Hi, we need a small two-wheeled rover robot for the robotics evenings at our teaching workshop. Students will try out vision and speech on it, so it should see, hear, speak and notice a wall ahead. It lives indoors on smooth floors. We'd build about 20 a year ourselves on ordinary small-workshop machines, and students will open it up all the time, so keep everything easy to reach. Aim for about €150 in parts each, not counting the computer.

The computer is fixed: a Raspberry Pi 5 with its cooler, 85 x 56 mm, four M2.5 holes on 58 x 49 mm, up to 3 A at 5.1 V. People must reach its USB and network ports without taking anything apart, and a USB plug can take 35 N to push in. Leave capacity for another 100 g of camera and sensors, with the camera at least 100 mm above the floor so that it sees over clutter. Each rover has to go in a locker 250 mm long, 200 mm wide and 200 mm high, and weigh no more than 1.1 kg without the extras, because the younger ones carry them around.

It should do at least 0.4 m/s, even late in the evening, and run for an hour on a charge. Charging should be from an ordinary USB-C supply without taking the battery out. I don't want loose cells or bare battery contacts near students. If their software hangs, the wheels must stop within a second, and there must be one switch that kills everything.

The designer's answer:

**What the brief comes down to**

The worst case is 1.1 kg plus 100 g, so 1.2 kg or about 12 N. I allow 6 N on each drive wheel. The other hard load is the 35 N USB plug, high up on the robot. In the frame used below, x runs along the axle to the left and y runs aft from it.

**1. Two driven wheels and one caster**

Four driven wheels would scrub in every turn. Four motors of the chosen type would also draw 6 A stalled instead of 3 A, and cost twice as much. A second caster at the nose could lift a drive wheel off an uneven floor. So there is one swivel caster, 114 mm behind the axle.

The nose has no support, so the mass must sit aft. I aim for a centre of mass 25 to 50 mm behind the axle, with the battery, speaker and three steel columns back there.

**2. Bought gearmotors, checked at a low battery**

- The 48:1 TT gearmotor turns at 200 rpm on 6 V and stalls at 0.078 N m. Stock 65 x 26 mm wheels fit its shaft. At 20 rovers a year and €150, making gears or wheels is out.
- The motor driver drops about 2 V. At 6.8 V, where the computer is shut down, the motors get 4.8 V: 160 rpm free, or 0.54 m/s.
- At 0.4 m/s (118 rpm) each wheel still has 0.062 x (1 - 118/160) = 0.016 N m, so the pair pushes with 1.0 N. Rolling at an assumed 3 % of the weight needs 0.35 N.
- Speeding up at 1 m/s² needs (1.2 + 0.35) N x 0.0325 m / 2 = 0.025 N m per wheel. That is above the 0.02 N m running rating, but only during the ramp, and well below stall. At 6.8 V the motors hold this ramp up to about 0.32 m/s, then gain speed more slowly.
- Each output shaft runs directly in its housing. With 6 N at the tyre, the outer bearing sees about 15 N on 5.4 x 1.95 mm, or 1.4 MPa. That suits greased plastic at this speed.

Four AA rechargeables (4.8 V) would leave the motors 2.8 V, or 0.32 m/s, which is too slow. So I choose a 7.4 V pack.

**3. A flat plate with decks above it**

All the boards could lie on one wide floor inside the locker's outline, but the camera would then need a mast. Stacking puts the carrier's top at 123.5 mm, and the decks stay open at their edges.

- **Chassis plate:** 3 mm acrylic, 214 mm long and 156 mm over the wings. Laser cutting makes its many slots and windows in one pass.
- **Motor tabs:** four, in the same acrylic. They hang in the plate and clamp the gearboxes. The gearbox tops bear on the plate, so wheel load goes straight up into it.
- **Middle deck:** 1.6 mm copper-clad phenolic laminate for the distance sensor and motor driver. An M2 x 5 screw keeps 3.4 mm of thread through it, and needs no washer as it would on acrylic.
- **Upper deck:** the same laminate, with two cable ways open to its edges.
- **Carrier:** 3 mm acrylic, holding the computer and control board.

The ultrasonic sensor looks forward at 86 mm. The nose reaches 5.5 mm beyond it on the centre line, and takes the bump.

**4. Columns sized by the USB plug**

The columns are stacked M6 coupling nuts. Shared by three columns with their ends held upright, 35 N bends each end by about 35/3 x 61.6/2 = 360 N mm. The root of an M3 brass standoff would see about 270 MPa, close to yield. The M6 root sees about 34 MPa, with plenty left if the thin deck lets the tops tilt. The nuts are heavy, but cheap, and the rear ones put weight where it is wanted. M6 is tightened to only 1 N m, to spare the acrylic and laminate.

**5. A closed battery that charges in place**

The pack is a welded 7.4 V, 1600 mAh unit with its own protection, and holds 11.8 Wh. It slides sideways into a PETG case that also carries the speaker, main switch, charger and keyed socket. Printing suits this shape at 20 a year; a mould would break the budget. The case prints on its foot, with supports under the bay and speaker posts. A printed lid with one screw keeps the pack in. The amplifier has its own small printed holder.

**6. Power and wiring**

- Two stalled motors take 3 A, and the 5.1 V converter up to 3.5 A: 6.5 A in all. The pack and switch are rated 10 A, and the resettable fuse holds 7 A.
- The converter is sold with a second inlet terminal beside its plug. Left on, it would be open and live at battery voltage while the switch is on, about half a millimetre under a screw head of the middle deck. So it is unsoldered, and a strip of tape round the board's edge covers its pads on both sides.
- The control board is our own, etched and soldered. It carries the microcontroller and a digital microphone, which needs no amplifier of its own and is soldered on with hot air. Its sound goes to the computer over their I2C link, which I set to 400 kbit/s: 16,000 samples a second of 16 bits take 288 kbit/s with the acknowledge bits. Speech comes back the same way, so the rover hears or speaks, not both at once. Pull-downs hold the motors off when the controller is silent, and I set its command timeout to 0.5 s. If the controller itself hangs, it can keep driving its pins against the pull-downs, so I set its built-in watchdog to restart it within the same time. The restart lets go of the pins, and the pull-downs take over.
- A slotted disc on each wheel shaft gives one count per 10 mm of travel. The controller cuts a motor whose wheel stands still for a second.
- Power leads run through tunnels under the pack. The upper deck's open ways let a finished harness be laid in sideways.
- The audio lead has to leave the pack's way out clear. It turns under the plate's left edge and comes up through a side window, where a cable tie, not yet in the model, holds it. That keeps it about 28 mm above the floor. Loose, it would hang almost to the floor behind the left wheel and make the rover about 170 mm wide.

**How each piece is made**

- Chassis plate, motor tabs: laser-cut acrylic.
- Carrier: laser-cut acrylic, then screw seats milled from both sides.
- Middle and upper decks: drilled and routed laminate.
- Battery case, lid and amplifier holder: filament-printed PETG.
- Control board: etched FR4.
- Bought: gearmotors, wheels, caster, encoders, driver, converter, amplifier, distance sensor, speaker, microphone, pack, charger, columns and fasteners.

Whether the workshop has the laser cutter, mill, printer and etching bath is still to be asked.

**Putting it together**

1. Build the three rear columns on the plate and tighten them while they stand free.
2. Push on the encoder discs, drop in the tabs and clamp the gearmotors. Add the encoder sensors and caster.
3. Unsolder the converter's spare terminal, tape over its pads and mount the board. Lower the complete battery case over its column and add the amplifier.
4. Fit the front columns, then the middle deck with sensor and driver. Wire screw terminals before a deck covers them.
5. Lay the power leads into the upper deck's rear way as you lower it, because the battery case's rear wall blocks them afterwards. Then fit the carrier, computer and control board.
6. Lay in the remaining harness, tie the audio lead at its window and push on the wheels. Slide in the pack, fit its lid and plug it in last.
7. Test with the wheels raised.

To change the pack, unplug it, remove the lid and push the pack out with a finger through the window at the far end.

**Check against the brief**

- **Locker:** met. 221.5 mm long with the caster trailing, 177 mm high and 159 mm over the tyres.
- **Mass, 1.1 kg:** met on estimate. The first budget was 860 g; adding up the pieces gives about 930 g. To be weighed.
- **Computer:** the 58 x 49 mm holes are met. The 3 A supply has no margin: it all returns through one ground lead, whose pins are rated 3 A. The connectors at both its ends need a second ground way.
- **Extra 100 g, camera at 100 mm:** height met, at 123.5 mm, but a mount for the camera is missed. The carrier has no free holes for one, and the model has no bracket. Its shape has to be worked out with the chosen camera, so that it sees past the USB plugs and its ribbon keeps clear of the ports. At the carrier's front edge, 100 g moves the centre of mass 4 to 7 mm forward; the balance is to be checked on scales.
- **0.4 m/s:** met by calculation at 6.8 V.
- **One hour:** 11.8 Wh / 10 W = 1.2 h. The 10 W is an estimate, so to be tested. At its full 15.3 W the computer alone empties the pack in 46 minutes. If the average draw passes 11.8 W, a larger pack and case are needed.
- **Ports:** met; they face forward in the open. The 35 N plug load is to be tested: the columns bear it, but the decks overhang them and bend. The stress in the upper deck and its M2 standoffs has to be worked out first. Hold the carrier with the other hand, not the computer, which has leads and the camera ribbon behind it.
- **Easy to reach:** missed for the driver's and converter's terminals, which lie under decks. Can the workshop accept taking off the computer, control board, carrier and upper deck for the driver, and the sensor board and middle deck as well for the converter?
- **USB-C charging, no loose cells or bare battery contacts, one switch:** met. Only the charger stays on the pack's side of the switch.
- **Stop within a second:** the drive is cut at 0.5 s, but with its enables pulled down the driver lets the motors coast. That run-out has to be worked out, then tested. Over 0.5 s, the enables need pull-ups instead, so that the driver shorts the motors.
- **Wall sensing, hearing and speech:** hardware provided; to be tested.
- **€150:** not costed; the parts list must be priced before release. Bought drives and modules, flat sheet parts and no moulds serve it.

Weak spots:

- The middle deck stands on its front edge only. Hold it from below when tightening the driver's terminals. It still needs a post at the rear.
- The wheels are held by push fit alone. A retaining screw into each shaft has to be added.

design.py (build123d, millimetres) builds the pieces and their assembly, and ends with product, the parts list, where each made piece names the folder of its shop programs. Its other words: bodies: what moves as one, the first standing still; joins: how the copies of a body hold; joints: a tree, each at 0 in the pose drawn; flexible: thin and springy; couples: gears, screws, belts and cables; rolls: how it runs on the floor; cables: drawn only; order: each copy with the way it comes from, and how far; show: about six seconds of the product at work; along: threaded on before the wire is fixed; carries: the load of its use; yearly: how many are made in a year; spec: the ratings, loads, sizes and flows of such a product; drives: what moves each axis; tools: tool points with their payload. Part 1 of 3:

FILE: design.py
"""Two-wheeled rover: x runs along the axle to the left wheel, the nose points to -y."""
import math

from build123d import *


UP = (Align.CENTER, Align.CENTER, Align.MIN)
DOWN = (Align.CENTER, Align.CENTER, Align.MAX)
CUT = Mode.SUBTRACT


def pairs(*spots):
    """Each spot and its twin across the centre line."""
    return [(side * x, y) for x, y in spots for side in (1, -1)]


def row(count, step):
    return [((k - (count - 1) / 2) * step, 0) for k in range(count)]


def about(centre, spots):
    return [(centre[0] + x, centre[1] + y) for x, y in spots]


def on(spots, z):
    return [Pos(x, y, z) for x, y in spots]


def under(spots, z):
    return [Pos(x, y, z) * Rot(180, 0, 0) for x, y in spots]


# ---- Standard sizes
pitch, pin_w, contact_grip = 2.54, 0.64, 0.03  # headers and perforated board
board_t, board_r = 1.6, 1
m2_hole, m25_hole, m3_hole, m6_hole = 2.4, 2.7, 3.2, 6.4
thread_pitch = {2: 0.4, 2.5: 0.45, 3: 0.5, 6: 1}
button_heads = {2.5: (4.7, 1.4), 3: (5.7, 1.65)}  # ISO 7380: across, high
pan_heads = {2: (4, 1.6), 2.2: (4.2, 1.8), 2.9: (5.6, 2.4), 3: (5.6, 2.4)}  # ISO 7045 and 7049: across, high
nuts = {2: (4, 1.6), 3: (5.5, 2.4)}  # ISO 4032: across flats, high
post_flats = {2: 3, 2.5: 4, 3: 5, 6: 10}  # standoffs and coupling nuts
washers = {2: (2.2, 5, 0.3), 6: (6.4, 12, 1.6)}  # ISO 7089: bore, across, thick
washer_t, shim_t = washers[6][2], washers[2][2]
# Wherever M2 bears on acrylic it has a washer; M2 and M2.5 are tightened to 0.05 N m, with a thread lock that acrylic bears

# ---- Wheels: the stock ones of the TT gearmotor
wheel_d, wheel_w, wheel_x = 65, 26, 66.5
axle_z = wheel_d / 2
wheel_turn = -10
lip_d, lip_t, barrel_d, barrel_bore = 51, 1.3, 48, 45
spokes, spoke_root, spoke_tip, spoke_t, spoke_face = 5, 11.5, 6, 2, 12
cup_d, cup_depth, hub_d, boss_d, boss_h = 15, 5, 9, 8.5, 2
tread_pitches, tread_depth, crown_r, shoulder_r = 24, 0.7, 5.5, 4
tread_rows = [(1.1, 5.1, 5.6, 30), (7.3, 10.3, 6, 0)]  # blocks on each side of the middle: from, to, length, slant
tyre_wall, tyre_bore = 2.6, barrel_d - 1.5  # hollow; its beads are drawn as moulded, and stretch 3 % on the barrel
push_fit = 0.02  # wheel and encoder disc go on and off the flats by hand

# ---- TT gearmotor, bought whole with its moulded gears greased: z is the output axis, x runs to the motor
case_x = 38
case_h, case_w, case_wall, case_r = 23, 19, 1.3, 4.5
case_nose, case_back, collar_end, collar_w = -11.5, 25.5, 36.5, 17.4
fix_x, fix_span = 20, 17.5
fix_holes = [(fix_x, side * fix_span / 2) for side in (1, -1)]
case_screws = [(22.6, 4.9), (22.6, -4.9)]
case_screw_d, case_screw_z = 2.2, 7.2
pegs = [(-8.3, 8.2), (-8.3, -8.2), (6.8, 9.3), (6.8, -9.3)]
peg_d, peg_h, play = 1.8, 2, 0.2
lug_x, lug_l, lug_w, lug_h, lug_hook = 29.5, 3, 5, 1.5, 0.8
motor_d, motor_w, motor_l, motor_cap, motor_boss, motor_shaft, motor_reach = 20, 15, 25, 5, 2, 2, 9.5  # size 130
strap_t, strap_w, strap_r, strap_tip = 0.8, 10, 2, 27
strap_window, strap_hole, strap_stretch = (lug_l + 1.5, lug_w + 0.4), 4, 0.3  # it is drawn as moulded, and sits in tension under the lugs' hooks
strap_back = case_back + motor_l + motor_boss
module, pressure, shift, backlash = 0.5, 20, 0.3, 0.07
pinion_teeth, crown_teeth, first_teeth, idler_teeth, small_teeth, large_teeth = 8, 24, 9, 36, 15, 30
gear_span = module * (small_teeth + large_teeth) / 2
crown_ratio, idler_ratio, spur_ratio = crown_teeth / pinion_teeth, idler_teeth / first_teeth, large_teeth / small_teeth
ratio = crown_ratio * idler_ratio * spur_ratio**2  # 48 to 1
pinion_l, pinion_bore = 4, 1.95  # pressed on the knurled end of the motor's shaft
crown_z, crown_in, crown_out = (-4.2, -2.5, 1.6), 5.7, 6.7  # underside, 0.3 above the top of the disc, top of the pinion
idler_z, cluster_z, output_z = (-1.1, 1.1, 4.9), (1.7, 3, 4.8, 7.2), (5, 7.2)
end_float = {-1: 0.05, 1: 0.35}  # at the inner and outer half; the mesh presses the crown gear on the inner
pin_d, pin_l, pin_z, pin_float = 2, 18, -7.8, 0.1
nub_d, nub_h = 4, 1.8  # on the outer half, round the pin's socket
shaft_d, inner_d, shaft_flats, shaft_end, wheel_seat, disc_seat = 5.4, 4.9, 3.7, 18.5, 10.5, -13
pin_bore, outer_bore, inner_bore = pin_d + 0.05, shaft_d + 0.1, inner_d + 0.1
disc_d, disc_t, disc_slots, disc_z, disc_float = 26, 1.2, 20, -16.3, 0.3

# ---- Chassis plate
plate_t, plate_w = 3, 100
plate_z = axle_z + case_h / 2
plate_top = plate_z + plate_t
wing_x, wing_y, wing_bulge, nose_corner, nose_y = 78, -45.5, (67.5, -62.5), (50, -74), -82
tail_corner_y, tail_y = 122, 132
nose_hole = ((0, -48.5), 18)
tab_w, tab_head, tab_head_h, tab_foot, tab_play, tab_hole = 12, 16, 4.5, 4.5, 0.4, 3.4
tab_x = (case_x - case_w / 2 - plate_t, case_x + case_w / 2)
fork_x, fork_ear, fork_t = case_x + disc_z, 11, 2.5
fork_screws = pairs((fork_x - fork_ear, 0))
spare_holes = pairs((66, -51), (62, -61), (56, -66), (50, -69.5), (8, -77), (43, -30), (25, -23), (45, 68), (21, 115), (44, 117), (28, 123), (6, 127)) + [(0, -15), (0, 0), (0, 15)]
lead_slots, lead_way = pairs((14, 44)), (40, 63.5)

# ---- Caster
caster_y, caster_trail, roller_d, roller_w, caster_post, flange_t = 114, 13, 25, 13, 10, 1.2
caster_top = plate_z - caster_post
caster_holes = pairs((14.5, -11.5), (14.5, 11.5))

# ---- Columns and decks
short_nut, long_nut, high_nut = 18, 20, 9  # M6 coupling nuts, and DIN 6330; all M6 is tightened to 1 N m only, for the acrylic and laminate under it
front_columns, tall_columns = pairs((23, -58)), pairs((25, 92))
short_column = (-28, 57)  # its bolt's head stands clear behind the right motor
rear_columns = [*tall_columns, short_column]
rear_bolt_l, long_stud, short_stud, bolt_l = 16, 102, 60, 12  # each top bolt is jammed on its stud
stud_gap = 0.5  # each stud is run down on its tightened rear bolt, backed off half a turn, and held by thread lock
top_nut_gap = 1
middle_w, middle_front, middle_rear = 76, -64, 37
middle_z = plate_top + short_nut
middle_top = middle_z + board_t
upper_w, upper_front, upper_rear = 70, 2, 107
upper_z = plate_top + washer_t + 3 * long_nut
upper_top = upper_z + board_t
signal_way, power_way, way_d, throat_w = (-29, 80), (3, 93), 8, 3.5  # both open to an edge, so that the finished harness is laid in; the copper's edge is broken round them
grommet_d, grommet_bore, grommet_t = 12, 6, 1
deck_spares = [(-28, 16), (28, 11), (24, 37)]
board_post, carrier_post, converter_post = 8, 10, 3
stud_post, pad_d = 9, 4  # it props the computer's edge at the power and video ports, through an insulating pad
carrier_posts = [(-26, 29), (18, 10), (31, 30), (0, 57)]
carrier_w, carrier_front, carrier_rear, carrier_wing = 64, -18, 66, (62, -4)
carrier_z = upper_top + carrier_post + shim_t
carrier_top = carrier_z + plate_t

# ---- Boards: centre, size, fixing holes, and the parts that stand on them as (x, y, turn)
terminal_pitch, terminal_depth, terminal_h = 5, 7.6, 11
cage_w, cage_floor, cage_top, cage_back, clamp_d, clamp_l, clamp_seat = 3.8, 3.2, 5.6, 2.2, 2.5, 4.5, 8  # each way's screw squeezes its wire or pin on the cage's floor
sensor_at, sensor_size, sensor_holes = (0, -47), (74, 34), pairs((34, -14), (34, 14))
sensor_z = middle_top + board_post
sonar_w, sonar_h, sonar_t, can_d, can_l, can_span = 50, 20, 1.4, 16.5, 12.5, 29
sonar_pins = about((0, -5 * pitch), row(4, pitch))
sensor_pads = about((-9 * pitch, 5 * pitch), row(4, pitch))
perforation = [(x, y) for x, _ in row(24, pitch) for y, _ in row(11, pitch)]
driver_at, driver_size, driver_holes = (0, 7), (43, 46), pairs((18.5, -20), (18.5, 20))
driver_z = middle_top + board_post
sink_w, sink_depth, sink_h, sink_base, sink_fins, fin_t = 23, 16, 25, 4, 6, 1
fin_step = (sink_w - fin_t) / (sink_fins - 1)
sink_pins, sink_pin_d = pairs((9.5, -sink_base / 2)), 1.5  # soldered through the board
bridge_y, bridge_hole_z = sink_depth - driver_size[1] / 2, 18
bridge_pins = [((k - 7) * pitch / 2, 4.3 if k % 2 else 4.3 + 2 * pitch) for k in range(15)]  # Multiwatt 15
driver_terminals = [(17.5, 5.5, 90), (-17.5, 5.5, -90)]
driver_inlet, driver_header = (7.9, 19, 180), (-7.9, 19.5, 0)
driver_capacitors = [(8.5, 9, 90), (-8.5, 9, 90)]
driver_diodes, regulator_at = [(side * 17, y - 7.8, 0) for side in (1, -1) for y, _ in row(4, 3.7)], (0, 9.5, 0)
converter_at, converter_size, converter_holes = (12, -24.5), (62, 39), [*pairs((28, -13.5)), (-25, 16.5), (1, 16.5)]
converter_z = plate_top + shim_t + converter_post
converter_outlet, converter_inlet = (-8, 15.5, 180), (28, 9, 90)
spare_inlet, tape_size = (27.2, -3, 90), (7.6, 12, 0.1)  # a second inlet beside the plug: its terminal is unsoldered, and its pads are taped over
converter_capacitors, choke_at, choke_size = [(-12, 5, 0), (17, 13, 0)], (3, 4, 0), (10, 10, 4)
converter_diodes = [(21, -16.5, 0), (-12, -16.5, 0), (13, 1, 90)]
converter_chips = [(-20, -15.5, 0), (-4, -15, 0), (4, -15, 0), (10, -7.5, 0), (17, -8, 0), (-6, -6, 0)]
converter_ceramics = [(23, -11.8, 0), (16, -16, 90), (12.5, -17, 0), (10, -13, 0), (15, -12.2, 0), (0, -16, 90), (-16, -16, 90), (-14, -11.5, 0), (-21, -10, 0), (-8, -11, 0), (2, -10, 0)]
top_z = carrier_top + board_post
computer_at, computer_size = (0, 17.5), (56, 85)
computer_holes = pairs((24.5, -19), (24.5, 39))  # Raspberry Pi: 58 x 49
gpio_at, port_y, network_x, usb_xs = (24.5, 10), -45, -17.8, (1, 19)
cooler_at, cooler_size, cooler_pins, push_pin_d = (-1, 8, 2), (41, 52, 8.5), [(18.5, -14), (18.5, 2)], 4
control_at, control_size, control_holes = (45, 31), (32, 68), [(-12, -30), (12, -30), (12, 30)]
module_at, module_size, module_t, link_at = (3, -1, 0), (21, 51), 1, (-12, -9.5, 90)  # the module is soldered flat, by its edge pads
module_bare = [((0, 22.6), (7, 5.4)), ((-2.5, 15), (2, 7)), ((1, 5), (2, 2)), ((0, -23.9), (7.2, 3.6))]  # centre and size: no copper under its USB legs, test points and debug pads
usb_notch = (11.2, 8)  # in the rear edge, for the body of the module's USB plug
microphone_at, microphone_size = (-12, 8, 0), (3, 4, 1)
signal_socket, power_socket = (0, 20, 180), (-9.3, 29.2, 180)  # under the board and on its rear edge, facing aft
signal_ways, power_ways, plug_reach, socket_h = (16, 1.25), (4, 2), 5.25, 2.6
signal_size, power_size = (21.9, 4.5), (12, 7.6)
contact_y, contact_pad, nail_at, nail_pad = 3.7, (1.1, 1.45), (5.7, -2.3), (1, 2.9)  # lands of Molex Pico-Lock 205338-0004; the two nails' are trimmed to the board's edges
motor_pin_l, motor_pin_reach = 14, 5.8
amplifier_at, amplifier_size, amplifier_holes = (38.5, 42, 58.5), (27, 21), [(9, -6), (-9, -6)]
amplifier_edge = amplifier_size[1] / 2
output_x, output_size, strip_x, post_x, post_l, sleeve_d, sleeve_l = -8, (7, 5, 7), 2.5, 10, 11.5, 2.6, 8  # on its top edge: speaker socket, supply strip, input pin
amplifier_ceramics = [(6.5, 6, 0), (-7.5, 0.5, 90), (10.5, 4.5, 90)]
holder_end, holder_h, holder_screws = 60, 18, [(37, 56.5), (44.5, 56.5)]
block_at, block_size, block_r = (-50.5, -52.5), (16, 24, 10.5), 7

# ---- Speaker and battery
speaker_at, speaker_w, speaker_fix, speaker_depth, speaker_t = (13, 52, 82.5), 50, 41, 12, 1.5
pack_size, pack_y, pack_play = (76, 17, 28), 75, (0.5, 1.4, 0.7)  # a pouch pack, with room to swell
pack_end, pack_w, pack_wall, cheek_front, pack_rear, cheek_z, bay_x = 33, 21.4, 2, 61, 106, 54.5, -10.5
rib_w, rib_h = 5, 2
lid_t, lobe_y, lobe_z, lobe_step, lobe_w, waist_w, lobe_share = 3, 77.5, 84, 19, 32, 20, 0.6  # share: how much of each flank is the lobe's arc
eye_size, eye_depth, lid_seat = (12, 7.5), 1.5, 0.8  # the lower eye is open; a key of the case stands in the upper one, and keeps the lid from turning
pilot_d, lid_boss = 2.3, (10, 7)  # for tapping screws of 2.9
sleeve_wall, tunnels, tunnel_h, push_window = 1.5, [(0.5, 12), (12, 8)], 3.2, (12.5, 16)  # each tunnel's x and width
mouth_size = (pack_size[1] + pack_play[1], pack_size[2] + pack_play[2])
pack_far, pack_z = pack_end - pack_size[0] - pack_play[0], plate_top + tunnel_h + sleeve_wall
pack_middle, sleeve_top = pack_z + mouth_size[1] / 2, pack_z + mouth_size[1] + sleeve_wall
pack_screws, ear_d, ear_h = [(-14, 89), (25, 61)], 7, 8.5
pack_top = upper_z  # the upper deck rests on the case
switch_at, socket_at = (4, pack_rear, 78), (4, pack_rear, 62)
xt30_size, xt30_shell, xt30_pitch, socket_l, cup_l, grip_l = (10.2, 5.2), 0.6, 5, 10, 3, 8  # XT30
charger_size, charger_z, charger_window = (28, 17, 1.2), 95.5, (7.2, 13)  # the window takes a USB-C plug's body
charger_at = (bay_x + pack_wall, pack_rear - pack_wall - charger_size[0] / 2, charger_z)
usb_c = (7.3, 9, 3.2)
switch_tags_x, fuse_size, fuse_legs, leg_w, leg_l = [switch_at[0] + x for x, _ in row(2, 7)], (11, 14, 3), 5.1, 0.8, 7
fuse_at = (switch_tags_x[1] + leg_w + fuse_legs / 2, pack_rear - 15.5, switch_at[2] + leg_l)  # one leg lies on the switch's tag


# ================================================================ Chassis and decks
def make_chassis_plate():
    half = plate_w / 2
    with BuildPart() as plate:
        with BuildSketch() as outline:
            with BuildLine():
                ThreePointArc((0, nose_y), (nose_corner[0] / 2, nose_y + 2), nose_corner)
                ThreePointArc(nose_corner, wing_bulge, (wing_x, wing_y))
                Polyline((wing_x, wing_y), (half, wing_y), (half, tail_corner_y))
                ThreePointArc((half, tail_corner_y), (half / 2, tail_y - 2.4), (0, tail_y))
                mirror(about=Plane.YZ)
            make_face()
            fillet([v for v in outline.vertices() if abs(v.X) == half and v.Y == wing_y], 3)
            with Locations(nose_hole[0]):
                Circle(nose_hole[1] / 2, mode=CUT)
            # Slots and windows for sensors and cable ties
            with Locations((0, -68)):
                SlotOverall(78, 3.2, mode=CUT)
            for side in (1, -1):
                with Locations((side * 50.5, -60)):
                    SlotOverall(22, 3.2, rotation=side * 35, mode=CUT)
            with Locations(pairs((27, -47), (35, -47), (43, -47))):
                Rectangle(5, 8, mode=CUT)
            with Locations(pairs((41.5, 79), (41.5, 87), (41.5, 95))):
                Rectangle(9, 4.5, mode=CUT)
            with Locations((0, 28)):
                Rectangle(10, 15, mode=CUT)
            with Locations(lead_slots):
                SlotOverall(14, 4.5, mode=CUT)
            # Crosses for the encoder discs and forks, slots and notches for the motor tabs
            with Locations(pairs((fork_x, 0))):
                Rectangle(7, 20, mode=CUT)
                Rectangle(13.4, 6.4, mode=CUT)
            with Locations(pairs(*[(x + plate_t / 2, fix_x) for x in tab_x])):
                Rectangle(plate_t + tab_play, tab_w + tab_play, mode=CUT)
            with Locations(spare_holes + [lead_way] + fork_screws + pack_screws + holder_screws + about((0, caster_y), caster_holes)):
                Circle(m3_hole / 2, mode=CUT)
            with Locations(about(converter_at, converter_holes)):
                Circle(m2_hole / 2, mode=CUT)
            with Locations(front_columns + rear_columns):
                Circle(m6_hole / 2, mode=CUT)
        extrude(amount=plate_t)
    return plate.part


def make_motor_tab():
    """Hangs by its head on the plate; y = 0 is the height of the axle."""
    neck, foot = plate_top - axle_z, -fix_span / 2 - tab_foot
    with BuildPart() as tab:
        with BuildSketch() as outline:
            with Locations((0, (neck + foot) / 2)):
                Rectangle(tab_w, neck - foot)
            with Locations((0, neck + tab_head_h / 2)):
                Rectangle(tab_head, tab_head_h)
            ends = outline.vertices().group_by(Axis.Y)
            fillet(ends[0] + ends[-1], 2)
            with Locations([(0, y) for _, y in fix_holes]):
                Circle(tab_hole / 2, mode=CUT)
        extrude(amount=plate_t)
    return tab.part


middle_holes = [(m6_hole, front_columns), (m2_hole, about(sensor_at, sensor_holes) + about(driver_at, driver_holes))]
upper_holes = [(m6_hole, rear_columns), (m2_hole, carrier_posts + deck_spares), (way_d, [signal_way, power_way])]


def deck(width, front, rear, holes, throats=()):
    with BuildPart() as sheet:
        with BuildSketch():
            with Locations((0, (front + rear) / 2)):
                Rectangle(width, rear - front)
            for d, spots in holes:
                with Locations(spots):
                    Circle(d / 2, mode=CUT)
            for way, turn in throats:
                with Locations(Pos(*way) * Rot(0, 0, turn)):
                    Rectangle(width, throat_w, align=(Align.MIN, Align.CENTER), mode=CUT)
        extrude(amount=board_t)
    return sheet.part


def make_middle_deck():
    return deck(middle_w, middle_front, middle_rear, middle_holes)


def make_upper_deck():
    return deck(upper_w, upper_front, upper_rear, upper_holes, [(signal_way, 180), (power_way, 90)])


def make_grommet():
    """Slit, so that it goes round the finished leads."""
    with BuildPart() as grommet:
        Cylinder(way_d / 2, board_t, align=UP)
        with Locations((0, 0, -grommet_t), (0, 0, board_t)):
            Cylinder(grommet_d / 2, grommet_t, align=UP)
        Hole(grommet_bore / 2)
        Box(0.3, grommet_d, grommet_d, align=(Align.CENTER, Align.MIN, Align.CENTER), mode=CUT)
    return grommet.part


# Heads lie in flat counterbores: from above for the deck's standoffs, from below for the boards'
seat_d, seat_depth = 5.5, 1.5
top_posts = about(computer_at, computer_holes) + about(control_at, control_holes)
carrier_seats = [(1, carrier_posts), (-1, top_posts)]


def carrier_blank():
    half, (wing, wing_front) = carrier_w / 2, carrier_wing
    with BuildSketch() as blank:
        Polygon((-half, carrier_front), (half, carrier_front), (half, wing_front), (wing, wing_front), (wing, carrier_rear), (-half, carrier_rear), align=None)
        fillet(blank.vertices(), 3)
        for d, spots in ((m2_hole, carrier_posts), (m25_hole, top_posts)):
            with Locations(spots):
                Circle(d / 2, mode=CUT)
    return blank.sketch


def make_carrier():
    with BuildPart() as carrier:
        extrude(carrier_blank(), plate_t, dir=(0, 0, 1))
        for side, spots in carrier_seats:
            with Locations(on(spots, plate_t) if side > 0 else under(spots, 0)):
                Cylinder(seat_d / 2, seat_depth, align=DOWN, mode=CUT)
    return carrier.part


# ================================================================ Wheels
def flatted(d, flats, z=0):
    """Section of a TT gearmotor's shaft: round, with two flats."""
    with BuildSketch(Plane.XY.offset(z)) as section:
        Circle(d / 2)
        Rectangle(d + 1, flats, mode=Mode.INTERSECT)
    return section.sketch


def make_rim():
    half, lip, seat, bore = wheel_w / 2, lip_d / 2, barrel_d / 2, barrel_bore / 2
    hub_end, cup_floor = case_x + wheel_seat - wheel_x, spoke_face - cup_depth
    with BuildPart() as rim:
        with BuildSketch(Plane.XZ):
            Polygon((bore, -half), (lip, -half), (lip, lip_t - half), (seat, lip_t - half), (seat, half - lip_t), (lip, half - lip_t), (lip, half), (bore + 0.6, half),
                    (bore, half - 0.6), (bore, half - 3.5), (bore - 1.5, half - 4), (bore - 1.5, half - 5.5), (bore, half - 7), align=None)
        revolve(axis=Axis.Z)
        # Star of spokes, each with a rib behind it
        with BuildSketch(Plane.XY.offset(spoke_face)) as star:
            with PolarLocations(0, spokes):
                Polygon((0, 0), (8, -spoke_root / 2), (bore + 0.5, -spoke_tip / 2), (bore + 0.5, spoke_tip / 2), (8, spoke_root / 2), align=None)
            fillet([v for v in star.vertices() if math.hypot(v.X, v.Y) < bore / 2], 3.5)
        extrude(amount=-cup_depth - spoke_t)
        for k in range(spokes):
            with BuildSketch(Plane.XZ.rotated((0, 0, k * 360 / spokes))):
                Polygon((hub_d / 2 - 1, 2 - half), (bore + 0.5, 0), (bore + 0.5, cup_floor - 1), (hub_d / 2 - 1, cup_floor - 1), align=None)
            extrude(amount=0.7, both=True)
        with Locations((0, 0, hub_end)):
            Cylinder(hub_d / 2, cup_floor - hub_end, align=UP)
        # The spokes fall away toward the barrel, and the centre is a cup
        with BuildSketch(Plane.XZ):
            Polygon((bore - 8, spoke_face), (bore, spoke_face - 1.5), (bore, spoke_face), align=None)
            Polygon((0, cup_floor), (cup_d / 2 - 1, cup_floor), (cup_d / 2, spoke_face), (0, spoke_face), align=None)
        revolve(axis=Axis.Z, mode=CUT)
        with Locations((0, 0, cup_floor)):
            Cylinder(boss_d / 2, boss_h, align=UP)
        extrude(flatted(shaft_d - push_fit, shaft_flats - push_fit, hub_end), shaft_end - wheel_seat + 1, mode=CUT)
        chamfer(rim.faces().sort_by(Axis.Z)[0].inner_wires()[0].edges(), 0.4)
    return rim.part


def tyre_section(radius, width, corner):
    with BuildSketch(Plane.XZ) as section:
        with Locations((tyre_bore / 2, 0)):
            Rectangle(radius - tyre_bore / 2, width, align=(Align.MIN, Align.CENTER))
        fillet(section.vertices().group_by(Axis.X)[-1], corner)
    return section.sketch


def make_tyre():
    """Four rows of short blocks: the middle two form arrows, the outer two fade into the smooth shoulders."""
    carcass = wheel_d / 2 - tread_depth
    with BuildPart() as blocks:
        with BuildSketch(Plane.YZ.offset(carcass - 1.5)):
            start = 0
            for inner, outer, length, slant in tread_rows:
                end = start - (outer - inner) * math.tan(math.radians(slant))
                for side in (1, -1):
                    Polygon(*[(start - length / 2, side * inner), (start + length / 2, side * inner), (end + length / 2, side * outer), (end - length / 2, side * outer)][::side], align=None)
                start = end
        extrude(amount=3, dir=(1, 0, 0))
        revolve(tyre_section(wheel_d / 2, wheel_w, crown_r).rotate(Axis.Z, 180), Axis.Z, mode=Mode.INTERSECT)
    with BuildPart() as tyre:
        revolve(tyre_section(carcass, wheel_w, shoulder_r), Axis.Z)
        with PolarLocations(0, tread_pitches):
            add(blocks.part)
        with Locations((0, 0, wheel_w / 2), (0, 0, -wheel_w / 2)):
            Cylinder(lip_d / 2, 2 * lip_t, mode=CUT)
        revolve(tyre_section(wheel_d / 2 - tyre_wall, wheel_w - 2 * tyre_wall, shoulder_r - tyre_wall + tread_depth), Axis.Z, mode=CUT)
    return tyre.part


# ================================================================ Gearmotor
def tooth_angle(teeth, moved, r):
    """Half the angle that an involute tooth takes at radius r."""
    a, base = math.radians(pressure), module * teeth / 2 * math.cos(math.radians(pressure))
    at = math.acos(min(base / r, 1))
    return (math.pi / 2 + 2 * moved * math.tan(a) - backlash / module) / teeth + math.tan(a) - a - math.tan(at) + at


def tip_radius(teeth, moved):
    """The two smallest pinions are topped, or their teeth would be pointed."""
    return module * (teeth / 2 + moved + (1 if teeth >= small_teeth else 0.9))


def spur(teeth, moved, z, phase=0):
    """Outline of an involute wheel whose first tooth points along x, or phase pitches on."""
    root, tip = module * (teeth / 2 - 1.25 + moved), tip_radius(teeth, moved)
    start = max(root, module * teeth / 2 * math.cos(math.radians(pressure)))
    edges, step = [], 2 * math.pi / teeth
    for k in range(teeth):
        def spot(r, side, on=0):
            turn = (k + on + phase) * step + side * tooth_angle(teeth, moved, r)
            return r * math.cos(turn), r * math.sin(turn), z
        for side in (-1, 1):
            edges.append(Edge.make_three_point_arc(*(spot(r, side) for r in (start, (start + tip) / 2, tip))))
            if start > root:
                edges.append(Edge.make_line(spot(root, side), spot(start, side)))
        edges.append(Edge.make_three_point_arc(spot(tip, -1), spot(tip, 0), spot(tip, 1)))
        edges.append(Edge.make_three_point_arc(spot(root, 1), spot(root, 0, 0.5), spot(root, -1, 1)))
    return Face(Wire(edges))


def make_motor_pinion():
    with BuildPart() as pinion:
        extrude(spur(pinion_teeth, shift, 0), pinion_l, dir=(0, 0, 1))
        Hole(pinion_bore / 2)
    return pinion.part


def crown_tooth(r):
    """Section of a crown tooth at radius r: the rack that the motor pinion rolls on there."""
    rolls = r / crown_ratio
    slope = math.tan(math.acos(module * pinion_teeth / 2 * math.cos(math.radians(pressure)) / rolls))
    half = rolls * (math.pi / pinion_teeth - tooth_angle(pinion_teeth, shift, rolls)) - backlash
    tip, root = -module * (pinion_teeth / 2 - 0.7 + shift), crown_z[1] - 0.5
    with BuildSketch(Plane.YZ.offset(r)) as section:
        top, foot = (half - (z + rolls) * slope for z in (tip, root))
        Polygon((-foot, root), (foot, root), (top, tip), (-top, tip), align=None)
    return section.sketch


def make_crown_gear():
    under, web, top = crown_z
    with BuildPart() as tooth:
        loft([crown_tooth(crown_in), crown_tooth(crown_out - 0.1)], ruled=True)
    with BuildPart() as crown:
        with Locations((0, 0, under)):
            Cylinder(crown_out, web - 0.3 - under, align=UP)
        with PolarLocations(0, crown_teeth, start_angle=180 / crown_teeth):
            add(tooth.part)
        extrude(spur(first_teeth, shift, under), top - under, dir=(0, 0, 1))
        Hole(pin_bore / 2)
    return crown.part


def make_idler_gear():
    """Runs free on the output shaft."""
    under, step, top = idler_z
    with BuildPart() as gear:
        extrude(spur(idler_teeth, -shift, under), step - under, dir=(0, 0, 1))
        extrude(spur(small_teeth, shift, step, 0.5), top - step, dir=(0, 0, 1))
        Hole(inner_bore / 2)
    return gear.part


def make_cluster_gear():
    hub, under, step, top = cluster_z
    with BuildPart() as gear:
        with Locations((0, 0, hub)):
            Cylinder(pin_d + play, under - hub, align=UP)
        extrude(spur(large_teeth, -shift, under), step - under, dir=(0, 0, 1))
        extrude(spur(small_teeth, shift, step), top - step, dir=(0, 0, 1))
        Hole(pin_bore / 2)
    return gear.part


def make_output_shaft():
    under, top = output_z
    with BuildPart() as shaft:
        with Locations((0, 0, -shaft_end)):
            Cylinder(inner_d / 2, under + shaft_end, align=UP)
        with Locations((0, 0, top)):
            Cylinder(shaft_d / 2, shaft_end - top, align=UP)
        ends = shaft.edges().filter_by(GeomType.CIRCLE).sort_by(Axis.Z)
        chamfer([ends[0], ends[-1]], 0.4)
        extrude(spur(large_teeth, -shift, under), top - under, dir=(0, 0, 1))
        for seat, way in ((wheel_seat, UP), (disc_seat, DOWN)):
            with Locations([(0, side * (shaft_flats / 2 + 1), seat) for side in (1, -1)]):
                Box(shaft_d, 2, shaft_end, align=way, mode=CUT)
    return shaft.part


def motor_section(d, flats, x):
    with BuildSketch(Plane.YZ.offset(x)) as section:
        Circle(d / 2)
        Rectangle(d + 1, flats, mode=Mode.INTERSECT)
    return section.sketch


def case_half(side):
    """What both halves share; side is -1 for the inboard one."""
    room, way = case_w / 2 - case_wall, UP if side > 0 else DOWN
    with BuildPart() as half:
        with BuildSketch() as outline:
            with Locations((case_nose, 0)):
                Rectangle(case_back - case_nose, case_h, align=(Align.MIN, Align.CENTER))
            fillet(outline.vertices().group_by(Axis.X)[0], case_r)
        extrude(amount=side * case_w / 2)
        with BuildSketch():
            offset(outline.sketch, -case_wall)
            with Locations(pegs):
                Circle(1.9, mode=CUT)
            with Locations(fix_holes + case_screws):
                Circle(2.6, mode=CUT)
            with Locations([(case_back - 2, y) for y in (8.5, -8.5)]):
                Rectangle(5, 7, mode=CUT)
        extrude(amount=side * room, mode=CUT)
        # Seat of the motor, with a ramped hook for the strap
        extrude(motor_section(case_h - play, collar_w, case_back), collar_end - case_back)
        extrude(motor_section(motor_d + play, motor_w + play, case_back), collar_end - case_back, mode=CUT)
        with Locations((case_back, 0, 0)):
            Cylinder(3.1, 2 * case_wall + 2, rotation=(0, 90, 0), mode=CUT)
        with BuildSketch(Plane.XZ):
            Polygon(*[(lug_x + x, side * (collar_w / 2 + z)) for x, z in ((0, 0), (lug_l, 0), (1, lug_h), (-lug_hook, lug_h), (-lug_hook, strap_t + 0.1), (0, strap_t + 0.1))][::side], align=None)
        extrude(amount=lug_w / 2, both=True)
        split(bisect_by=Plane.XY, keep=Keep.TOP if side > 0 else Keep.BOTTOM)
        # Eye at the nose
        with BuildSketch():
            with Locations((case_nose - 2, 0)):
                RectangleRounded(6, 5, 1.2)
            with Locations((case_nose - 2.5, 0)):
                Circle(1.3, mode=CUT)
        extrude(amount=side * 1.3)
        # Bearing bosses of shaft and pin
        ends = (output_z[1], cluster_z[3]) if side > 0 else (idler_z[0], crown_z[0])
        for x, d, end in zip((0, gear_span), (7.6, 4.6), ends):
            with Locations((x, 0, end + side * end_float[side])):
                Cylinder(d / 2, room - abs(end), align=way)
        if side > 0:
            with Locations((gear_span, 0, case_w / 2)):
                Cylinder(nub_d / 2, nub_h, align=UP)
        Hole((outer_bore if side > 0 else inner_bore) / 2)
        with Locations((gear_span, 0)):
            Cylinder(pin_bore / 2, pin_float + (pin_z + pin_l if side > 0 else -pin_z), align=way, mode=CUT)
        with Locations(fix_holes):
            Hole(m3_hole / 2)
    return half.part


def make_inner_case():
    with BuildPart() as half:
        add(case_half(-1))
        with Locations(pegs):
            Cylinder(peg_d / 2, peg_h, align=UP)
        chamfer(half.edges().group_by(Axis.Z)[-1], 0.3)
        with Locations(case_screws):
            Cylinder(case_screw_d / 2, 7.5, align=DOWN, mode=CUT)
    return half.part


def make_outer_case():
    with BuildPart() as half:
        add(case_half(1))
        with Locations(pegs):
            Cylinder((peg_d + play) / 2, peg_h + 0.5, align=UP, mode=CUT)
        with Locations([(x, y, case_w / 2) for x, y in case_screws]):
            CounterBoreHole(1.2, 2.2, case_w / 2 - case_screw_z)
    return half.part


def make_motor_strap():
    inside = collar_w / 2
    with BuildPart() as strap:
        with BuildSketch(Plane.XZ):
            for grow, mode in ((strap_t, Mode.ADD), (0, CUT)):
                with Locations((strap_back + grow, 0)):
                    RectangleRounded(2 * strap_back, 2 * (inside + grow), strap_r + grow, align=(Align.MAX, Align.CENTER), mode=mode)
        extrude(amount=strap_w / 2, both=True)
        split(bisect_by=Plane.YZ.offset(strap_tip))
        with Locations((lug_x + strap_stretch, 0, 0)):
            Box(*strap_window, 2 * case_w, align=(Align.MIN, Align.CENTER, Align.CENTER), mode=CUT)
        with Locations((strap_back, 0, 0)):
            Cylinder(strap_hole / 2, 4, rotation=(0, 90, 0), mode=CUT)
    return strap.part


def make_motor_can():
    with BuildPart() as can:
        extrude(motor_section(motor_d, motor_w, 0), motor_l - motor_cap)
        fillet(can.faces().sort_by(Axis.X)[0].edges(), 0.8)
        with BuildSketch(Plane.YZ):
            Circle(3)
        extrude(amount=-1.6)
        with BuildSketch(Plane.YZ.offset(1)):
            Circle(6.8)  # between the two magnets
        extrude(amount=motor_l, mode=CUT)
        Cylinder(motor_shaft / 2 + 0.02, 6, rotation=(0, 90, 0), mode=CUT)
    return can.part


motor_tags = [(motor_l - 2.5, side * 6.6, -motor_w / 2 - 1.5) for side in (1, -1)]


def make_motor_cap():
    with BuildPart() as cap:
        extrude(motor_section(motor_d, motor_w, motor_l - motor_cap), motor_cap)
        fillet(cap.faces().sort_by(Axis.X)[-1].edges(), 1)
        with BuildSketch(Plane.YZ.offset(motor_l)):
            Circle(5)
        extrude(amount=motor_boss)
        for r, depth in ((5.5, motor_cap - 1.2), (motor_shaft / 2 + 0.02, motor_cap + motor_boss)):
            with BuildSketch(Plane.YZ.offset(motor_l - motor_cap)):
                Circle(r)
            extrude(amount=depth, mode=CUT)
        with Locations(motor_tags):
            Box(2, 0.4, 3, align=UP)
    return cap.part


def make_motor_rotor():
    with BuildPart() as rotor:
        with BuildSketch(Plane.YZ.offset(4)):
            Circle(6.4)
            with PolarLocations(5, 3):
                Rectangle(5, 1.6, mode=CUT)
        extrude(amount=11)
        for start, r, length in ((-motor_reach, motor_shaft / 2, motor_reach + motor_l + motor_boss), (1.1, 2, motor_l - 2.4)):
            with BuildSketch(Plane.YZ.offset(start)):
                Circle(r)
            extrude(amount=length)
    return rotor.part


def make_encoder_disc():
    with BuildPart() as disc:
        with BuildSketch(Plane.XY.offset(disc_z)):
            Circle(disc_d / 2)
            with PolarLocations(9.7, disc_slots):
                Rectangle(3.6, 1.3, mode=CUT)
        extrude(amount=disc_t / 2, both=True)
        with Locations((0, 0, disc_z - disc_t / 2)):
            Cylinder(4.2, disc_seat - disc_float - disc_z + disc_t / 2, align=UP)
        extrude(flatted(inner_d - push_fit, shaft_flats - push_fit, -shaft_end), shaft_end, mode=CUT)
        chamfer(disc.faces().sort_by(Axis.Z)[-1].inner_wires()[0].edges(), 0.3)
    return disc.part


def make_encoder_fork():
    with BuildPart() as fork:
        with BuildSketch():
            with Locations((-3.8, 0)):
                RectangleRounded(21, 6, 1)
            with Locations((-fork_ear, 0)):
                Circle(m3_hole / 2, mode=CUT)
        extrude(amount=fork_t)
        with Locations(pairs((4.2, 0))):
            Box(4.6, 6, 8.5, align=DOWN)
    return fork.part


# ================================================================ Caster
def make_caster_flange():
    with BuildPart() as flange:
        with BuildSketch():
            RectangleRounded(38, 32, 4)
            with Locations(caster_holes):
                Circle(m3_hole / 2 + 0.1, mode=CUT)
        extrude(amount=-flange_t)
        with BuildSketch(Plane.XZ):
            Polygon((0, -7.8), (4.5, -7.8), (4.5, -6.6), (3, -6.6), (3, -4.4), (11, -4.4), (13, -flange_t), (0, -flange_t), align=None)  # ball race and rivet
        revolve(axis=Axis.Z)
    return flange.part


def make_caster_fork():
    axle, inside = (caster_trail, roller_d / 2 - caster_top), roller_w / 2 + 0.3
    with BuildPart() as fork:
        with Locations((0, 0, -4.45)):
            Cylinder(13, 2.1, align=DOWN)
        Hole(3.05)
        for x in (inside, -inside - flange_t):
            with BuildSketch(Plane.YZ.offset(x)):
                Polygon((-10, -6), (axle[0] - 2.8, axle[1] - 3.5), (axle[0] + 4.4, axle[1] + 1), (10, -6), align=None)
                with Locations(axle):
                    Circle(4.5)
            extrude(amount=flange_t)
        with Locations((0, *axle)):
            Cylinder(2, 2 * (inside + flange_t), rotation=(0, 90, 0))
        with Locations([(side * (inside + flange_t + 0.5), *axle) for side in (1, -1)]):
            Cylinder(3.2, 1, rotation=(0, 90, 0))
    return fork.part


def make_caster_roller():
    with BuildPart() as roller:
        Cylinder(roller_d / 2, roller_w)
        fillet(roller.edges().filter_by(GeomType.CIRCLE), 2.5)
        Hole(2.05)
    return roller.part


# ================================================================ Boards and what stands on them
def placed(part, spots):
    """A part's own spots in the frame of its board."""
    x, y, turn = part
    return [tuple(round(v, 3) for v in tuple(Vector(x, y) + Vector(*spot).rotate(Axis.Z, turn))[:2]) for spot in spots]


capacitor_pins, link_pins = row(2, 3.5), row(5, 2.5)
module_pad = (3.2, 1.6)
module_pins = [(side * (module_size[0] - module_pad[1]) / 2, side * y) for side in (-1, 1) for y, _ in row(20, pitch)]  # Raspberry Pi Pico, pins 1 to 40
lead_hole, terminal_hole = 1, 1.3


def bare_board(size, *holes):
    """holes: each diameter with its spots."""
    with BuildPart() as board:
        with BuildSketch():
            RectangleRounded(*size, board_r)
        extrude(amount=board_t)
        for d, spots in holes:
            with Locations(spots):
                Hole(d / 2)
    return board.part


def make_sensor_board():
    """Plain perforated board."""
    return bare_board(sensor_size, (m2_hole, sensor_holes), (lead_hole, perforation))


def make_driver_board():
    leads = about((0, bridge_y), bridge_pins) + placed(driver_header, row(6, pitch)) + [p for c in driver_capacitors for p in placed(c, capacitor_pins)]
    terminals = placed(driver_inlet, row(3, terminal_pitch)) + [p for t in driver_terminals for p in placed(t, row(2, terminal_pitch))]
    return bare_board(driver_size, (m2_hole, driver_holes), (lead_hole, leads), (terminal_hole, terminals), (sink_pin_d, about((0, bridge_y), sink_pins)))


def make_converter_board():
    return bare_board(converter_size, (m2_hole, converter_holes), (terminal_hole, [p for t in (converter_outlet, spare_inlet) for p in placed(t, row(2, terminal_pitch))]))


def make_pad_tape():
    """Folded round the converter board's edge; x = 0 is that edge."""
    depth, width, thick = tape_size
    with BuildPart() as tape:
        with Locations((thick, 0, -thick)):
            Box(depth + thick, width, board_t + 2 * thick, align=(Align.MAX, Align.CENTER, Align.MIN))
        Box(depth, width, board_t, align=(Align.MAX, Align.CENTER, Align.MIN), mode=CUT)
    return tape.part


def make_control_board():
    with BuildPart() as board:
        with BuildSketch() as outline:
            Rectangle(*control_size)
            with Locations((module_at[0], control_size[1] / 2)):
                Rectangle(*usb_notch, align=(Align.CENTER, Align.MAX), mode=CUT)
            fillet(outline.vertices(), board_r)
        extrude(amount=board_t)
        for d, spots in ((m25_hole, control_holes), (lead_hole, placed(link_at, link_pins))):
            with Locations(spots):
                Hole(d / 2)
    return board.part


def make_amplifier_board():
    with BuildPart() as board:
        add(bare_board(amplifier_size, (m2_hole, amplifier_holes)))
        with Locations((0, 3, 0)):
            Box(5, 4, 1.5, align=DOWN)  # its chip, on the back
    return board.part


def make_amplifier_socket():
    """Astride the board's top edge, with the speaker's plug in; y = 0 is that edge."""
    with BuildPart() as socket:
        with Locations((0, 0, board_t / 2 - 0.5)):
            Box(*output_size)
        chamfer(socket.edges().filter_by(Axis.Z).group_by(Axis.Y)[-1], 1)
        Box(output_size[0], output_size[1], board_t, align=(Align.CENTER, Align.MAX, Align.MIN), mode=CUT)
    return socket.part


def make_amplifier_strip():
    with BuildPart() as strip:
        with Locations([(x, -pitch / 2, board_t) for x, _ in row(4, pitch)]):
            Box(pitch, pitch, pitch, align=UP)
    return strip.part


def make_amplifier_pin():
    """From the strip over the board's top edge to its back, where a lead is soldered on."""
    front = board_t + (pitch + pin_w) / 2
    with BuildPart() as pin:
        with BuildSketch(Plane.YZ):
            Polygon((0, front), (0, front - pin_w), (pin_w, front - pin_w), (pin_w, 0), (-3.5, 0), (-3.5, -pin_w), (2 * pin_w, -pin_w), (2 * pin_w, front), align=None)
        extrude(amount=pin_w / 2, both=True)
    return pin.part


def make_amplifier_post():
    """Upright input pin on a round solder eye."""
    with BuildPart() as post:
        with Locations((0, 0, board_t)):
            Cylinder(2, 1.4, align=UP)
        with BuildSketch(Plane.XZ):
            with Locations((0, board_t + 0.7)):
                Circle(lead_hole / 2)
        extrude(amount=-post_l)
    return post.part


def make_post_sleeve():
    with BuildPart() as sleeve:
        Cone(sleeve_d / 2, sleeve_d / 2 - 0.3, sleeve_l, align=UP)
        Hole(lead_hole / 2)
    return sleeve.part


def make_heat_sink():
    with BuildPart() as sink:
        with BuildSketch():
            Rectangle(sink_w, sink_base, align=(Align.CENTER, Align.MAX))
            with Locations(row(sink_fins, fin_step)):
                Rectangle(fin_t, sink_depth, align=(Align.CENTER, Align.MAX))
        extrude(amount=sink_h)
        with Locations(Plane.XZ):
            with Locations((0, bridge_hole_z)):
                Hole(1.5, sink_base)
        with Locations(sink_pins):
            Cylinder(sink_pin_d / 2, 2 * board_t, align=DOWN)
    return sink.part


def make_bridge_chip():
    """L298 in its Multiwatt 15 case; y = 0 is the back of the tab."""
    with BuildPart() as chip:
        with Locations((0, 0, 4)):
            Box(20, 1.6, 17.5, align=(Align.CENTER, Align.MIN, Align.MIN))
            Box(20, 4.6, 10.5, align=(Align.CENTER, Align.MIN, Align.MIN))
        with Locations((0, 0, bridge_hole_z)):
            Cylinder(1.85, 4, rotation=(90, 0, 0), mode=CUT)
        for x, y in bridge_pins:
            with BuildSketch(Plane.YZ.offset(x)):
                Polygon((y - 0.25, -2.8), (y + 0.25, -2.8), (y + 0.25, 2.5), (3.4, 3.2), (3.4, 4.2), (2.9, 4.2), (2.9, 2.7), (y - 0.25, 2), align=None)
            extrude(amount=0.33, both=True)
    return chip.part


def make_terminal(ways, cheek=0, slope=1.2):
    """Screw terminal of 5 mm pitch; the wires come from -y. cheek: what its ends stand out; slope: how far its face falls back at the top."""
    half = terminal_depth / 2
    with BuildPart() as block:
        with BuildSketch(Plane.YZ):
            Polygon((-half, 0), (half, 0), (half, clamp_seat), (half - slope * 2 / 3, terminal_h), (slope - half, terminal_h), (-half, clamp_seat - 1), align=None)
        extrude(amount=ways * terminal_pitch / 2 + cheek, both=True)
        for x, _ in row(ways, terminal_pitch):
            with Locations((x, cage_back, cage_floor)):
                Box(cage_w, terminal_depth, cage_top - cage_floor, align=(Align.CENTER, Align.MAX, Align.MIN), mode=CUT)
            with Locations((x, 0, terminal_h)):
                CounterBoreHole(clamp_d / 2, 2, terminal_h - clamp_seat, terminal_h - cage_top)
            with Locations((x, 0, 0)):
                Cylinder(0.5, 3.2, align=DOWN)
    return block.part


def make_terminal_screw():
    with BuildPart() as screw:
        Cylinder(1.8, 1.8, align=UP)
        with Locations((0, 0, 1.8)):
            Box(0.6, 3.6, 0.8, align=DOWN, mode=CUT)
        Cylinder(clamp_d / 2, clamp_l, align=DOWN)
    return screw.part


def make_capacitor():
    with BuildPart() as can:
        Cylinder(4, 10.5, align=UP)
        fillet(can.edges().filter_by(GeomType.CIRCLE), 0.5)
        with Locations((0, 0, 2)):
            Torus(4.2, 0.6, mode=CUT)
        with Locations(capacitor_pins):
            Cylinder(0.3, 2.8, align=DOWN)
    return can.part


def make_choke():
    with BuildPart() as choke:
        with BuildSketch():
            RectangleRounded(*choke_size[:2], 1.2)
        extrude(amount=choke_size[2])
    return choke.part


def make_low_capacitor():
    with BuildPart() as can:
        Cylinder(3.15, 5.4, align=UP)
        fillet(can.edges().sort_by(Axis.Z)[-1], 0.5)
        Box(6.6, 6.6, 1, align=UP)
    return can.part


def make_package(length, width, height, leads):
    """Surface-mount case with so many leads at each end."""
    with BuildPart() as package:
        Box(length, width, height, align=UP)
        with GridLocations(1, pitch / 2, 1, leads):
            Box(length + 1, width / 2 / leads, height / 3, align=UP)
    return package.part


def make_ceramic(length, width, height):
    with BuildPart() as chip:
        Box(length, width, height, align=UP)
    return chip.part


def make_converter_socket():
    """Keyed, two ways, with its plug in; the wires come from above."""
    with BuildPart() as socket:
        Box(8, 5, 4, align=UP)
        with Locations([(x, 0, 4) for x, _ in row(2, 4)]):
            Box(3.2, 3.6, 1, align=UP)
    return socket.part


def make_pin_header():
    with BuildPart() as header:
        Box(6 * pitch, pitch, pitch, align=UP)
        with Locations([(x, 0, -3) for x, _ in row(6, pitch)]):
            Box(pin_w, pin_w, 11.5, align=UP)
    return header.part


def make_socket_plug(ways, rows=1, height=13):
    """Crimp housing for 0.64 square pins at 2.54."""
    with BuildPart() as plug:
        Box(ways * pitch, rows * pitch, height, align=UP)
        with GridLocations(pitch, pitch, ways, rows):
            Box(pin_w - contact_grip, pin_w - contact_grip, 6.5, align=UP, mode=CUT)
    return plug.part


def make_link_socket():
    """JST XH, five ways, with its plug in."""
    with BuildPart() as socket:
        Box(14.9, 5.75, 7, align=UP)
        with Locations((0, 0, 7)):
            Box(13.3, 4.1, 0.8, align=UP)
        with Locations([(x, -2.9, 3) for x, _ in row(2, 9)]):
            Box(1.2, 1.4, 4, align=UP, mode=CUT)
        with Locations(link_pins):
            Box(pin_w, pin_w, 3, align=DOWN)
    return socket.part


def make_flat_socket(ways, step, size):
    """Keyed side-entry wire socket with its plug in; the wires come from -y."""
    with BuildPart() as socket:
        Box(*size, socket_h, align=UP)
        with Locations((0, -plug_reach, socket_h / 2)):
            Box((ways + 0.5) * step, plug_reach, socket_h - 0.6, align=(Align.CENTER, Align.MIN, Align.CENTER))
    return socket.part


def make_motor_pin():
    """Crimp pin in its housing; a terminal's screw bears on the pin, and its lead leaves toward -y."""
    with BuildPart() as pin:
        Box(pitch, motor_pin_l, pitch, align=(Align.CENTER, Align.MAX, Align.CENTER))
        Box(pin_w, motor_pin_reach, pin_w, align=(Align.CENTER, Align.MIN, Align.CENTER))
    return pin.part


def make_microphone():
    """Its sound port faces up."""
    with BuildPart() as microphone:
        Box(*microphone_size, align=UP)
        with Locations((0, 1.2, microphone_size[2])):
            Cylinder(0.4, 0.5, align=DOWN, mode=CUT)
    return microphone.part


def make_controller():
    """Its micro-USB socket faces +y."""
    with BuildPart() as module_board:
        Box(*module_size, module_t, align=UP)
        with Locations([(side * module_size[0] / 2, x) for side in (1, -1) for x, _ in row(20, pitch)]):
            Hole(0.5)
        for y, size in ((0, (7, 7, 1)), (24, (8, 5.5, 2.6)), (12, (3.2, 4.2, 1.6)), (-12, (3.2, 2.5, 0.8))):
            with Locations((0, y, module_t)):
                Box(*size, align=UP)
        with Locations((0, 24.5, module_t + 0.35)):
            Box(6.9, 5, 1.9, align=UP, mode=CUT)
    return module_board.part


def make_amplifier_holder():
    x, y, z = amplifier_at
    left, right, face = x - amplifier_size[0] / 2 + 1, plate_w / 2, y + 2
    with BuildPart() as holder:
        with Locations((left, face, 0)):
            Box(right - left, 4, holder_h - 7, align=Align.MIN)
        with BuildSketch():
            Polygon((left, face), (right, face), (right, holder_end), (left + 7.5, holder_end), (left + 7.5, face + 4), (left, face + 4), align=None)
        extrude(amount=7.5)
        with Locations((right - 2, face, 0)):
            Box(2, holder_end - face, holder_h, align=Align.MIN)
        with BuildSketch(Plane.XZ.offset(-face)):
            with Locations(about((x, z - plate_top), amplifier_holes)):
                Circle(2.5)
        extrude(amount=2)
        with Locations([(x + dx, y, z - plate_top + dz) for dx, dz in amplifier_holes]):
            Cylinder(0.85, 12, rotation=(90, 0, 0), mode=CUT)
        with Locations(holder_screws):
            Hole(pilot_d / 2)
    return holder.part


# ================================================================ Ultrasonic module and junction block
def make_sonar_board():
    """The cans stand along +z; y is up."""
    with BuildPart() as board:
        with BuildSketch():
            Rectangle(sonar_w, sonar_h)
            with GridLocations(sonar_w - 4, sonar_h - 4, 2, 2):
                Circle(1.1, mode=CUT)
        extrude(amount=-sonar_t)
        with Locations([(x, 2, -sonar_t) for x, _ in row(3, 16)]):
            Box(4, 9, 1.5, align=DOWN)
        with Locations((0, 2.5 - sonar_h / 2, -sonar_t)):
            Box(4 * pitch, pitch, 2, align=DOWN)
    return board.part


def make_sonar_pins():
    back = sensor_size[1] / 2 + sonar_pins[0][1]
    with BuildPart() as pins:
        with Locations([(x, 2.8 - sonar_h / 2, -back) for x, _ in sonar_pins]):
            Box(pin_w, 9.5, pin_w, align=(Align.CENTER, Align.MAX, Align.CENTER))
        with Locations((0, 2.5 - sonar_h / 2, -sonar_t - 2)):
            Box(3 * pitch + pin_w, 0.6, back - sonar_t - 2, align=DOWN)
    return pins.part

def make_sonar_can():
    r = can_d / 2
    with BuildPart() as can:
        with BuildSketch(Plane.XZ) as section:
            Polygon((0, 0), (r, 0), (r, can_l), (r - 1.6, can_l), (r - 1.6, can_l - 0.5), (r - 0.6, can_l - 0.5), (r - 0.6, 1), (1.5, 1), (1.5, 5.5), (3.8, 8), (3.5, 8), (1, 6.8), (0, 7.6), align=None)
            fillet(section.vertices().group_by(Axis.X)[-1].sort_by(Axis.Y)[-1], 0.7)
        revolve(axis=Axis.Z)
    return can.part


def make_sonar_liner():
    r = can_d / 2 - 0.6
    with BuildPart() as liner:
        with BuildSketch(Plane.XZ):
            Polygon((1.5, 1), (r, 1), (r, can_l - 0.5), (r - 1, can_l - 0.5), (r - 1, 5), (1.5, 5), align=None)
        revolve(axis=Axis.Z)
    return liner.part


def make_junction_block():
    with BuildPart() as block:
        with BuildSketch():
            RectangleRounded(*block_size[:2], block_r)
        extrude(amount=block_size[2])
        fillet(block.faces().sort_by(Axis.Z)[-1].edges(), 0.8)
        with Locations((0, 0, block_size[2])):
            with GridLocations(pitch, pitch, 3, 6):
                Box(pin_w - contact_grip, pin_w - contact_grip, 6, align=DOWN, mode=CUT)
    return block.part


def make_pin_plug():
    with BuildPart() as plug:
        Box(pitch, 2 * pitch, 12.5, align=UP)
        with GridLocations(pitch, pitch, 1, 2):
            Box(pin_w, pin_w, 5.5, align=DOWN)
    return plug.part


# ================================================================ Computer
def make_computer_board():
    with BuildPart() as board:
        with BuildSketch():
            RectangleRounded(*computer_size, 3)
            with Locations(computer_holes):
                Circle(1.35, mode=CUT)
        extrude(amount=board_t)
        for x, y, size in ((-5, 9, (17, 17, 2)), (11, 9, (10, 14, 1.2)), (7, -16, (12, 12, 1.2))):
            with Locations((x, y, board_t)):
                Box(*size, align=UP)
        with Locations((0, 35, 0)):
            Box(12, 12, 1.4, align=DOWN)  # card slot
        with Locations((network_x, port_y + 6, 0)):
            Cylinder(1, 2.6, align=DOWN)
    return board.part


usb_size, usb_mouth, usb_levels = (13.4, 17.5, 15.6), (12.5, 5.1), (3.6, 12.2)  # USB-A, stacked
network_size = (16, 21, 13.6)
FRONT = (Align.CENTER, Align.MIN, Align.MIN)


def make_usb_shell():
    w, depth, h = usb_size
    with BuildPart() as shell:
        Box(w, depth, h, align=FRONT)
        with Locations([(0, 0, z - usb_mouth[1] / 2) for z in usb_levels]):
            Box(usb_mouth[0], 10, usb_mouth[1], align=FRONT, mode=CUT)
        with Locations([(side * (w / 2 + 0.2), 0, 1.2) for side in (1, -1)]):
            Box(0.6, 0.5, h - 2.4, align=FRONT)
        with Locations((0, 0, h)):
            Box(w - 2, 0.5, 0.6, align=FRONT)
        # Spring fingers in the sides
        with Locations([(side * w / 2, 1.5, z + dz) for side in (1, -1) for z in usb_levels for dz in (-1.2, 0.8)]):
            Box(1, 6, 0.4, align=FRONT, mode=CUT)
        with Locations([(side * w / 2, 14, 0) for side in (1, -1)]):
            Box(0.6, 0.6, 8, align=FRONT, mode=CUT)
    return shell.part


def make_usb_tongue():
    with BuildPart() as tongue:
        with Locations((0, 0.6, 0.2)):
            Box(11, 9.1, 1.8, align=FRONT)
    return tongue.part


def make_usb_liner():
    with BuildPart() as liner:
        with Locations((0, 1, -usb_mouth[1] / 2)):
            Box(usb_mouth[0], 9, usb_mouth[1], align=FRONT)
        with Locations((0, 1, 0.15 - usb_mouth[1] / 2)):
            Box(usb_mouth[0] - 0.3, 8.7, usb_mouth[1] - 0.3, align=FRONT, mode=CUT)
    return liner.part


def make_network_shell():
    with BuildPart() as shell:
        Box(*network_size, align=FRONT)
        with Locations((0, 0, 0.6)):
            Box(13.6, 16, 10.8, align=FRONT, mode=CUT)
    return shell.part


def make_network_jack():
    """RJ45, latch down."""
    with BuildPart() as jack:
        with Locations((0, 0.2, 0.6)):
            Box(13.6, 15.8, 10.8, align=FRONT)
        for w, z, h in ((11.8, 3.9, 6.9), (6.2, 2.4, 1.5), (4, 1, 1.4)):
            with Locations((0, 0, z)):
                Box(w, 14, h, align=FRONT, mode=CUT)
    return jack.part


def make_side_ports(width):
    with BuildPart() as port:
        with BuildSketch(Plane.YZ):
            with Locations((0, 1.6)):
                RectangleRounded(width, 3.2, 1.2)
        extrude(amount=7)
        with BuildSketch(Plane.YZ):
            with Locations((0, 1.6)):
                RectangleRounded(width - 0.6, 2.6, 0.9)
        extrude(amount=6, mode=CUT)
    return port.part


def make_gpio_base():
    with BuildPart() as base:
        Box(2 * pitch, 20 * pitch, 2, align=UP)
    return base.part


def make_gpio_pins():
    with BuildPart() as pins:
        Box(pitch + pin_w, 19 * pitch + pin_w, 0.1, align=UP)
        with GridLocations(pitch, pitch, 2, 20):
            Box(pin_w, pin_w, 5.5, align=UP)
    return pins.part


def make_fan_socket():
    with BuildPart() as socket:
        Box(3, 6, 5, align=UP)
    return socket.part


def make_cooler():
    """Finned plate with a blower, on the processor."""
    with BuildPart() as cooler:
        Box(*cooler_size, align=UP)
        with Locations([(x, y, 2) for x, y in cooler_pins]):
            Box(push_pin_d + 1, push_pin_d + 1, cooler_size[2], align=UP, mode=CUT)
        with Locations([(x, 18, 2) for x, _ in row(11, 3.6)]):
            Box(2.2, 18, 7, align=UP, mode=CUT)
        with Locations((3, -9, 2)):
            Cylinder(12, 7, align=UP, mode=CUT)
            Cylinder(5.5, 6, align=UP)
            with PolarLocations(8, 11):
                Box(6.5, 0.7, 5.5, rotation=(0, 0, 20), align=UP)
    return cooler.part


def make_cooler_pin():
    with BuildPart() as pin:
        Cylinder(push_pin_d / 4, cooler_size[2] - 2, align=UP)
        with Locations((0, 0, cooler_size[2] - 2)):
            Cylinder(push_pin_d / 2, 2.5, align=DOWN)
    return pin.part


def make_ribbon_socket():
    with BuildPart() as socket:
        Box(13, 3, 4, align=UP)
        with Locations((0, 0.5, 3)):
            Box(11.5, 3, 0.3 - contact_grip, align=UP, mode=CUT)
    return socket.part


def make_camera_ribbon():
    """Flat flex, 11.5 wide, folded forward over the cooler."""
    with BuildPart() as ribbon:
        with BuildSketch(Plane.YZ):
            with BuildLine():
                FilletPolyline((-1, 3), (20, 3), (20, 14), (-14, 12), radius=4)
                offset(amount=0.3, side=Side.LEFT)
            make_face()
        extrude(amount=5.75, both=True)
    return ribbon.part


# ================================================================ Speaker and battery
speaker_holes = [(sx * speaker_fix / 2, sy * speaker_fix / 2) for sx in (1, -1) for sy in (1, -1)]
speaker_tags = about((0, -speaker_w / 2 - 1), row(2, 5))


def make_speaker_frame():
    """It sounds along +z; z = 0 is the back of the flange."""
    with BuildPart() as frame:
        with BuildSketch():
            RectangleRounded(speaker_w, speaker_w, 4)
            Circle(21, mode=CUT)
            with Locations(speaker_holes):
                Circle(m3_hole / 2, mode=CUT)
        extrude(amount=speaker_t)
        with BuildSketch(Plane.XZ):
            Polygon((0, -speaker_depth), (12, -speaker_depth), (12, -6.5), (22, 0), (21, 0), (11.5, -5.5), (0, -5.5), align=None)
        revolve(axis=Axis.Z)
        with Locations(speaker_tags):
            Box(2.5, 4, 0.5, align=UP)
    return frame.part


def make_speaker_surround():
    with BuildPart() as surround:
        with BuildSketch(Plane.XZ):
            with BuildLine():
                Polyline((21.5, 3), (22, 3.8), (24.5, 3.8), (24.5, speaker_t), (20.5, speaker_t), (16.5, 0), (16.5, 1.5), (17.5, 2.5))
                ThreePointArc((17.5, 2.5), (19.5, 4.2), (21.5, 3))
            make_face()
        revolve(axis=Axis.Z)
    return surround.part


def make_speaker_dome():
    with BuildPart() as dome:
        with BuildSketch(Plane.XZ):
            with BuildLine():
                ThreePointArc((16.5, 1.5), (8.5, 3.7), (0, 4.5))
                Line((0, 4.5), (0, 4))
                ThreePointArc((0, 4), (8.5, 3.2), (16.5, 0.8))
                Line((16.5, 0.8), (16.5, 1.5))
            make_face()
        revolve(axis=Axis.Z)
    return dome.part


def xt30(inset):
    """Section of an XT30 connector; its round side is the key."""
    with BuildSketch() as section:
        Rectangle(*(size - 2 * inset for size in xt30_size))
        fillet(section.vertices().group_by(Axis.X)[-1], 2.4 - inset)
    return section.sketch
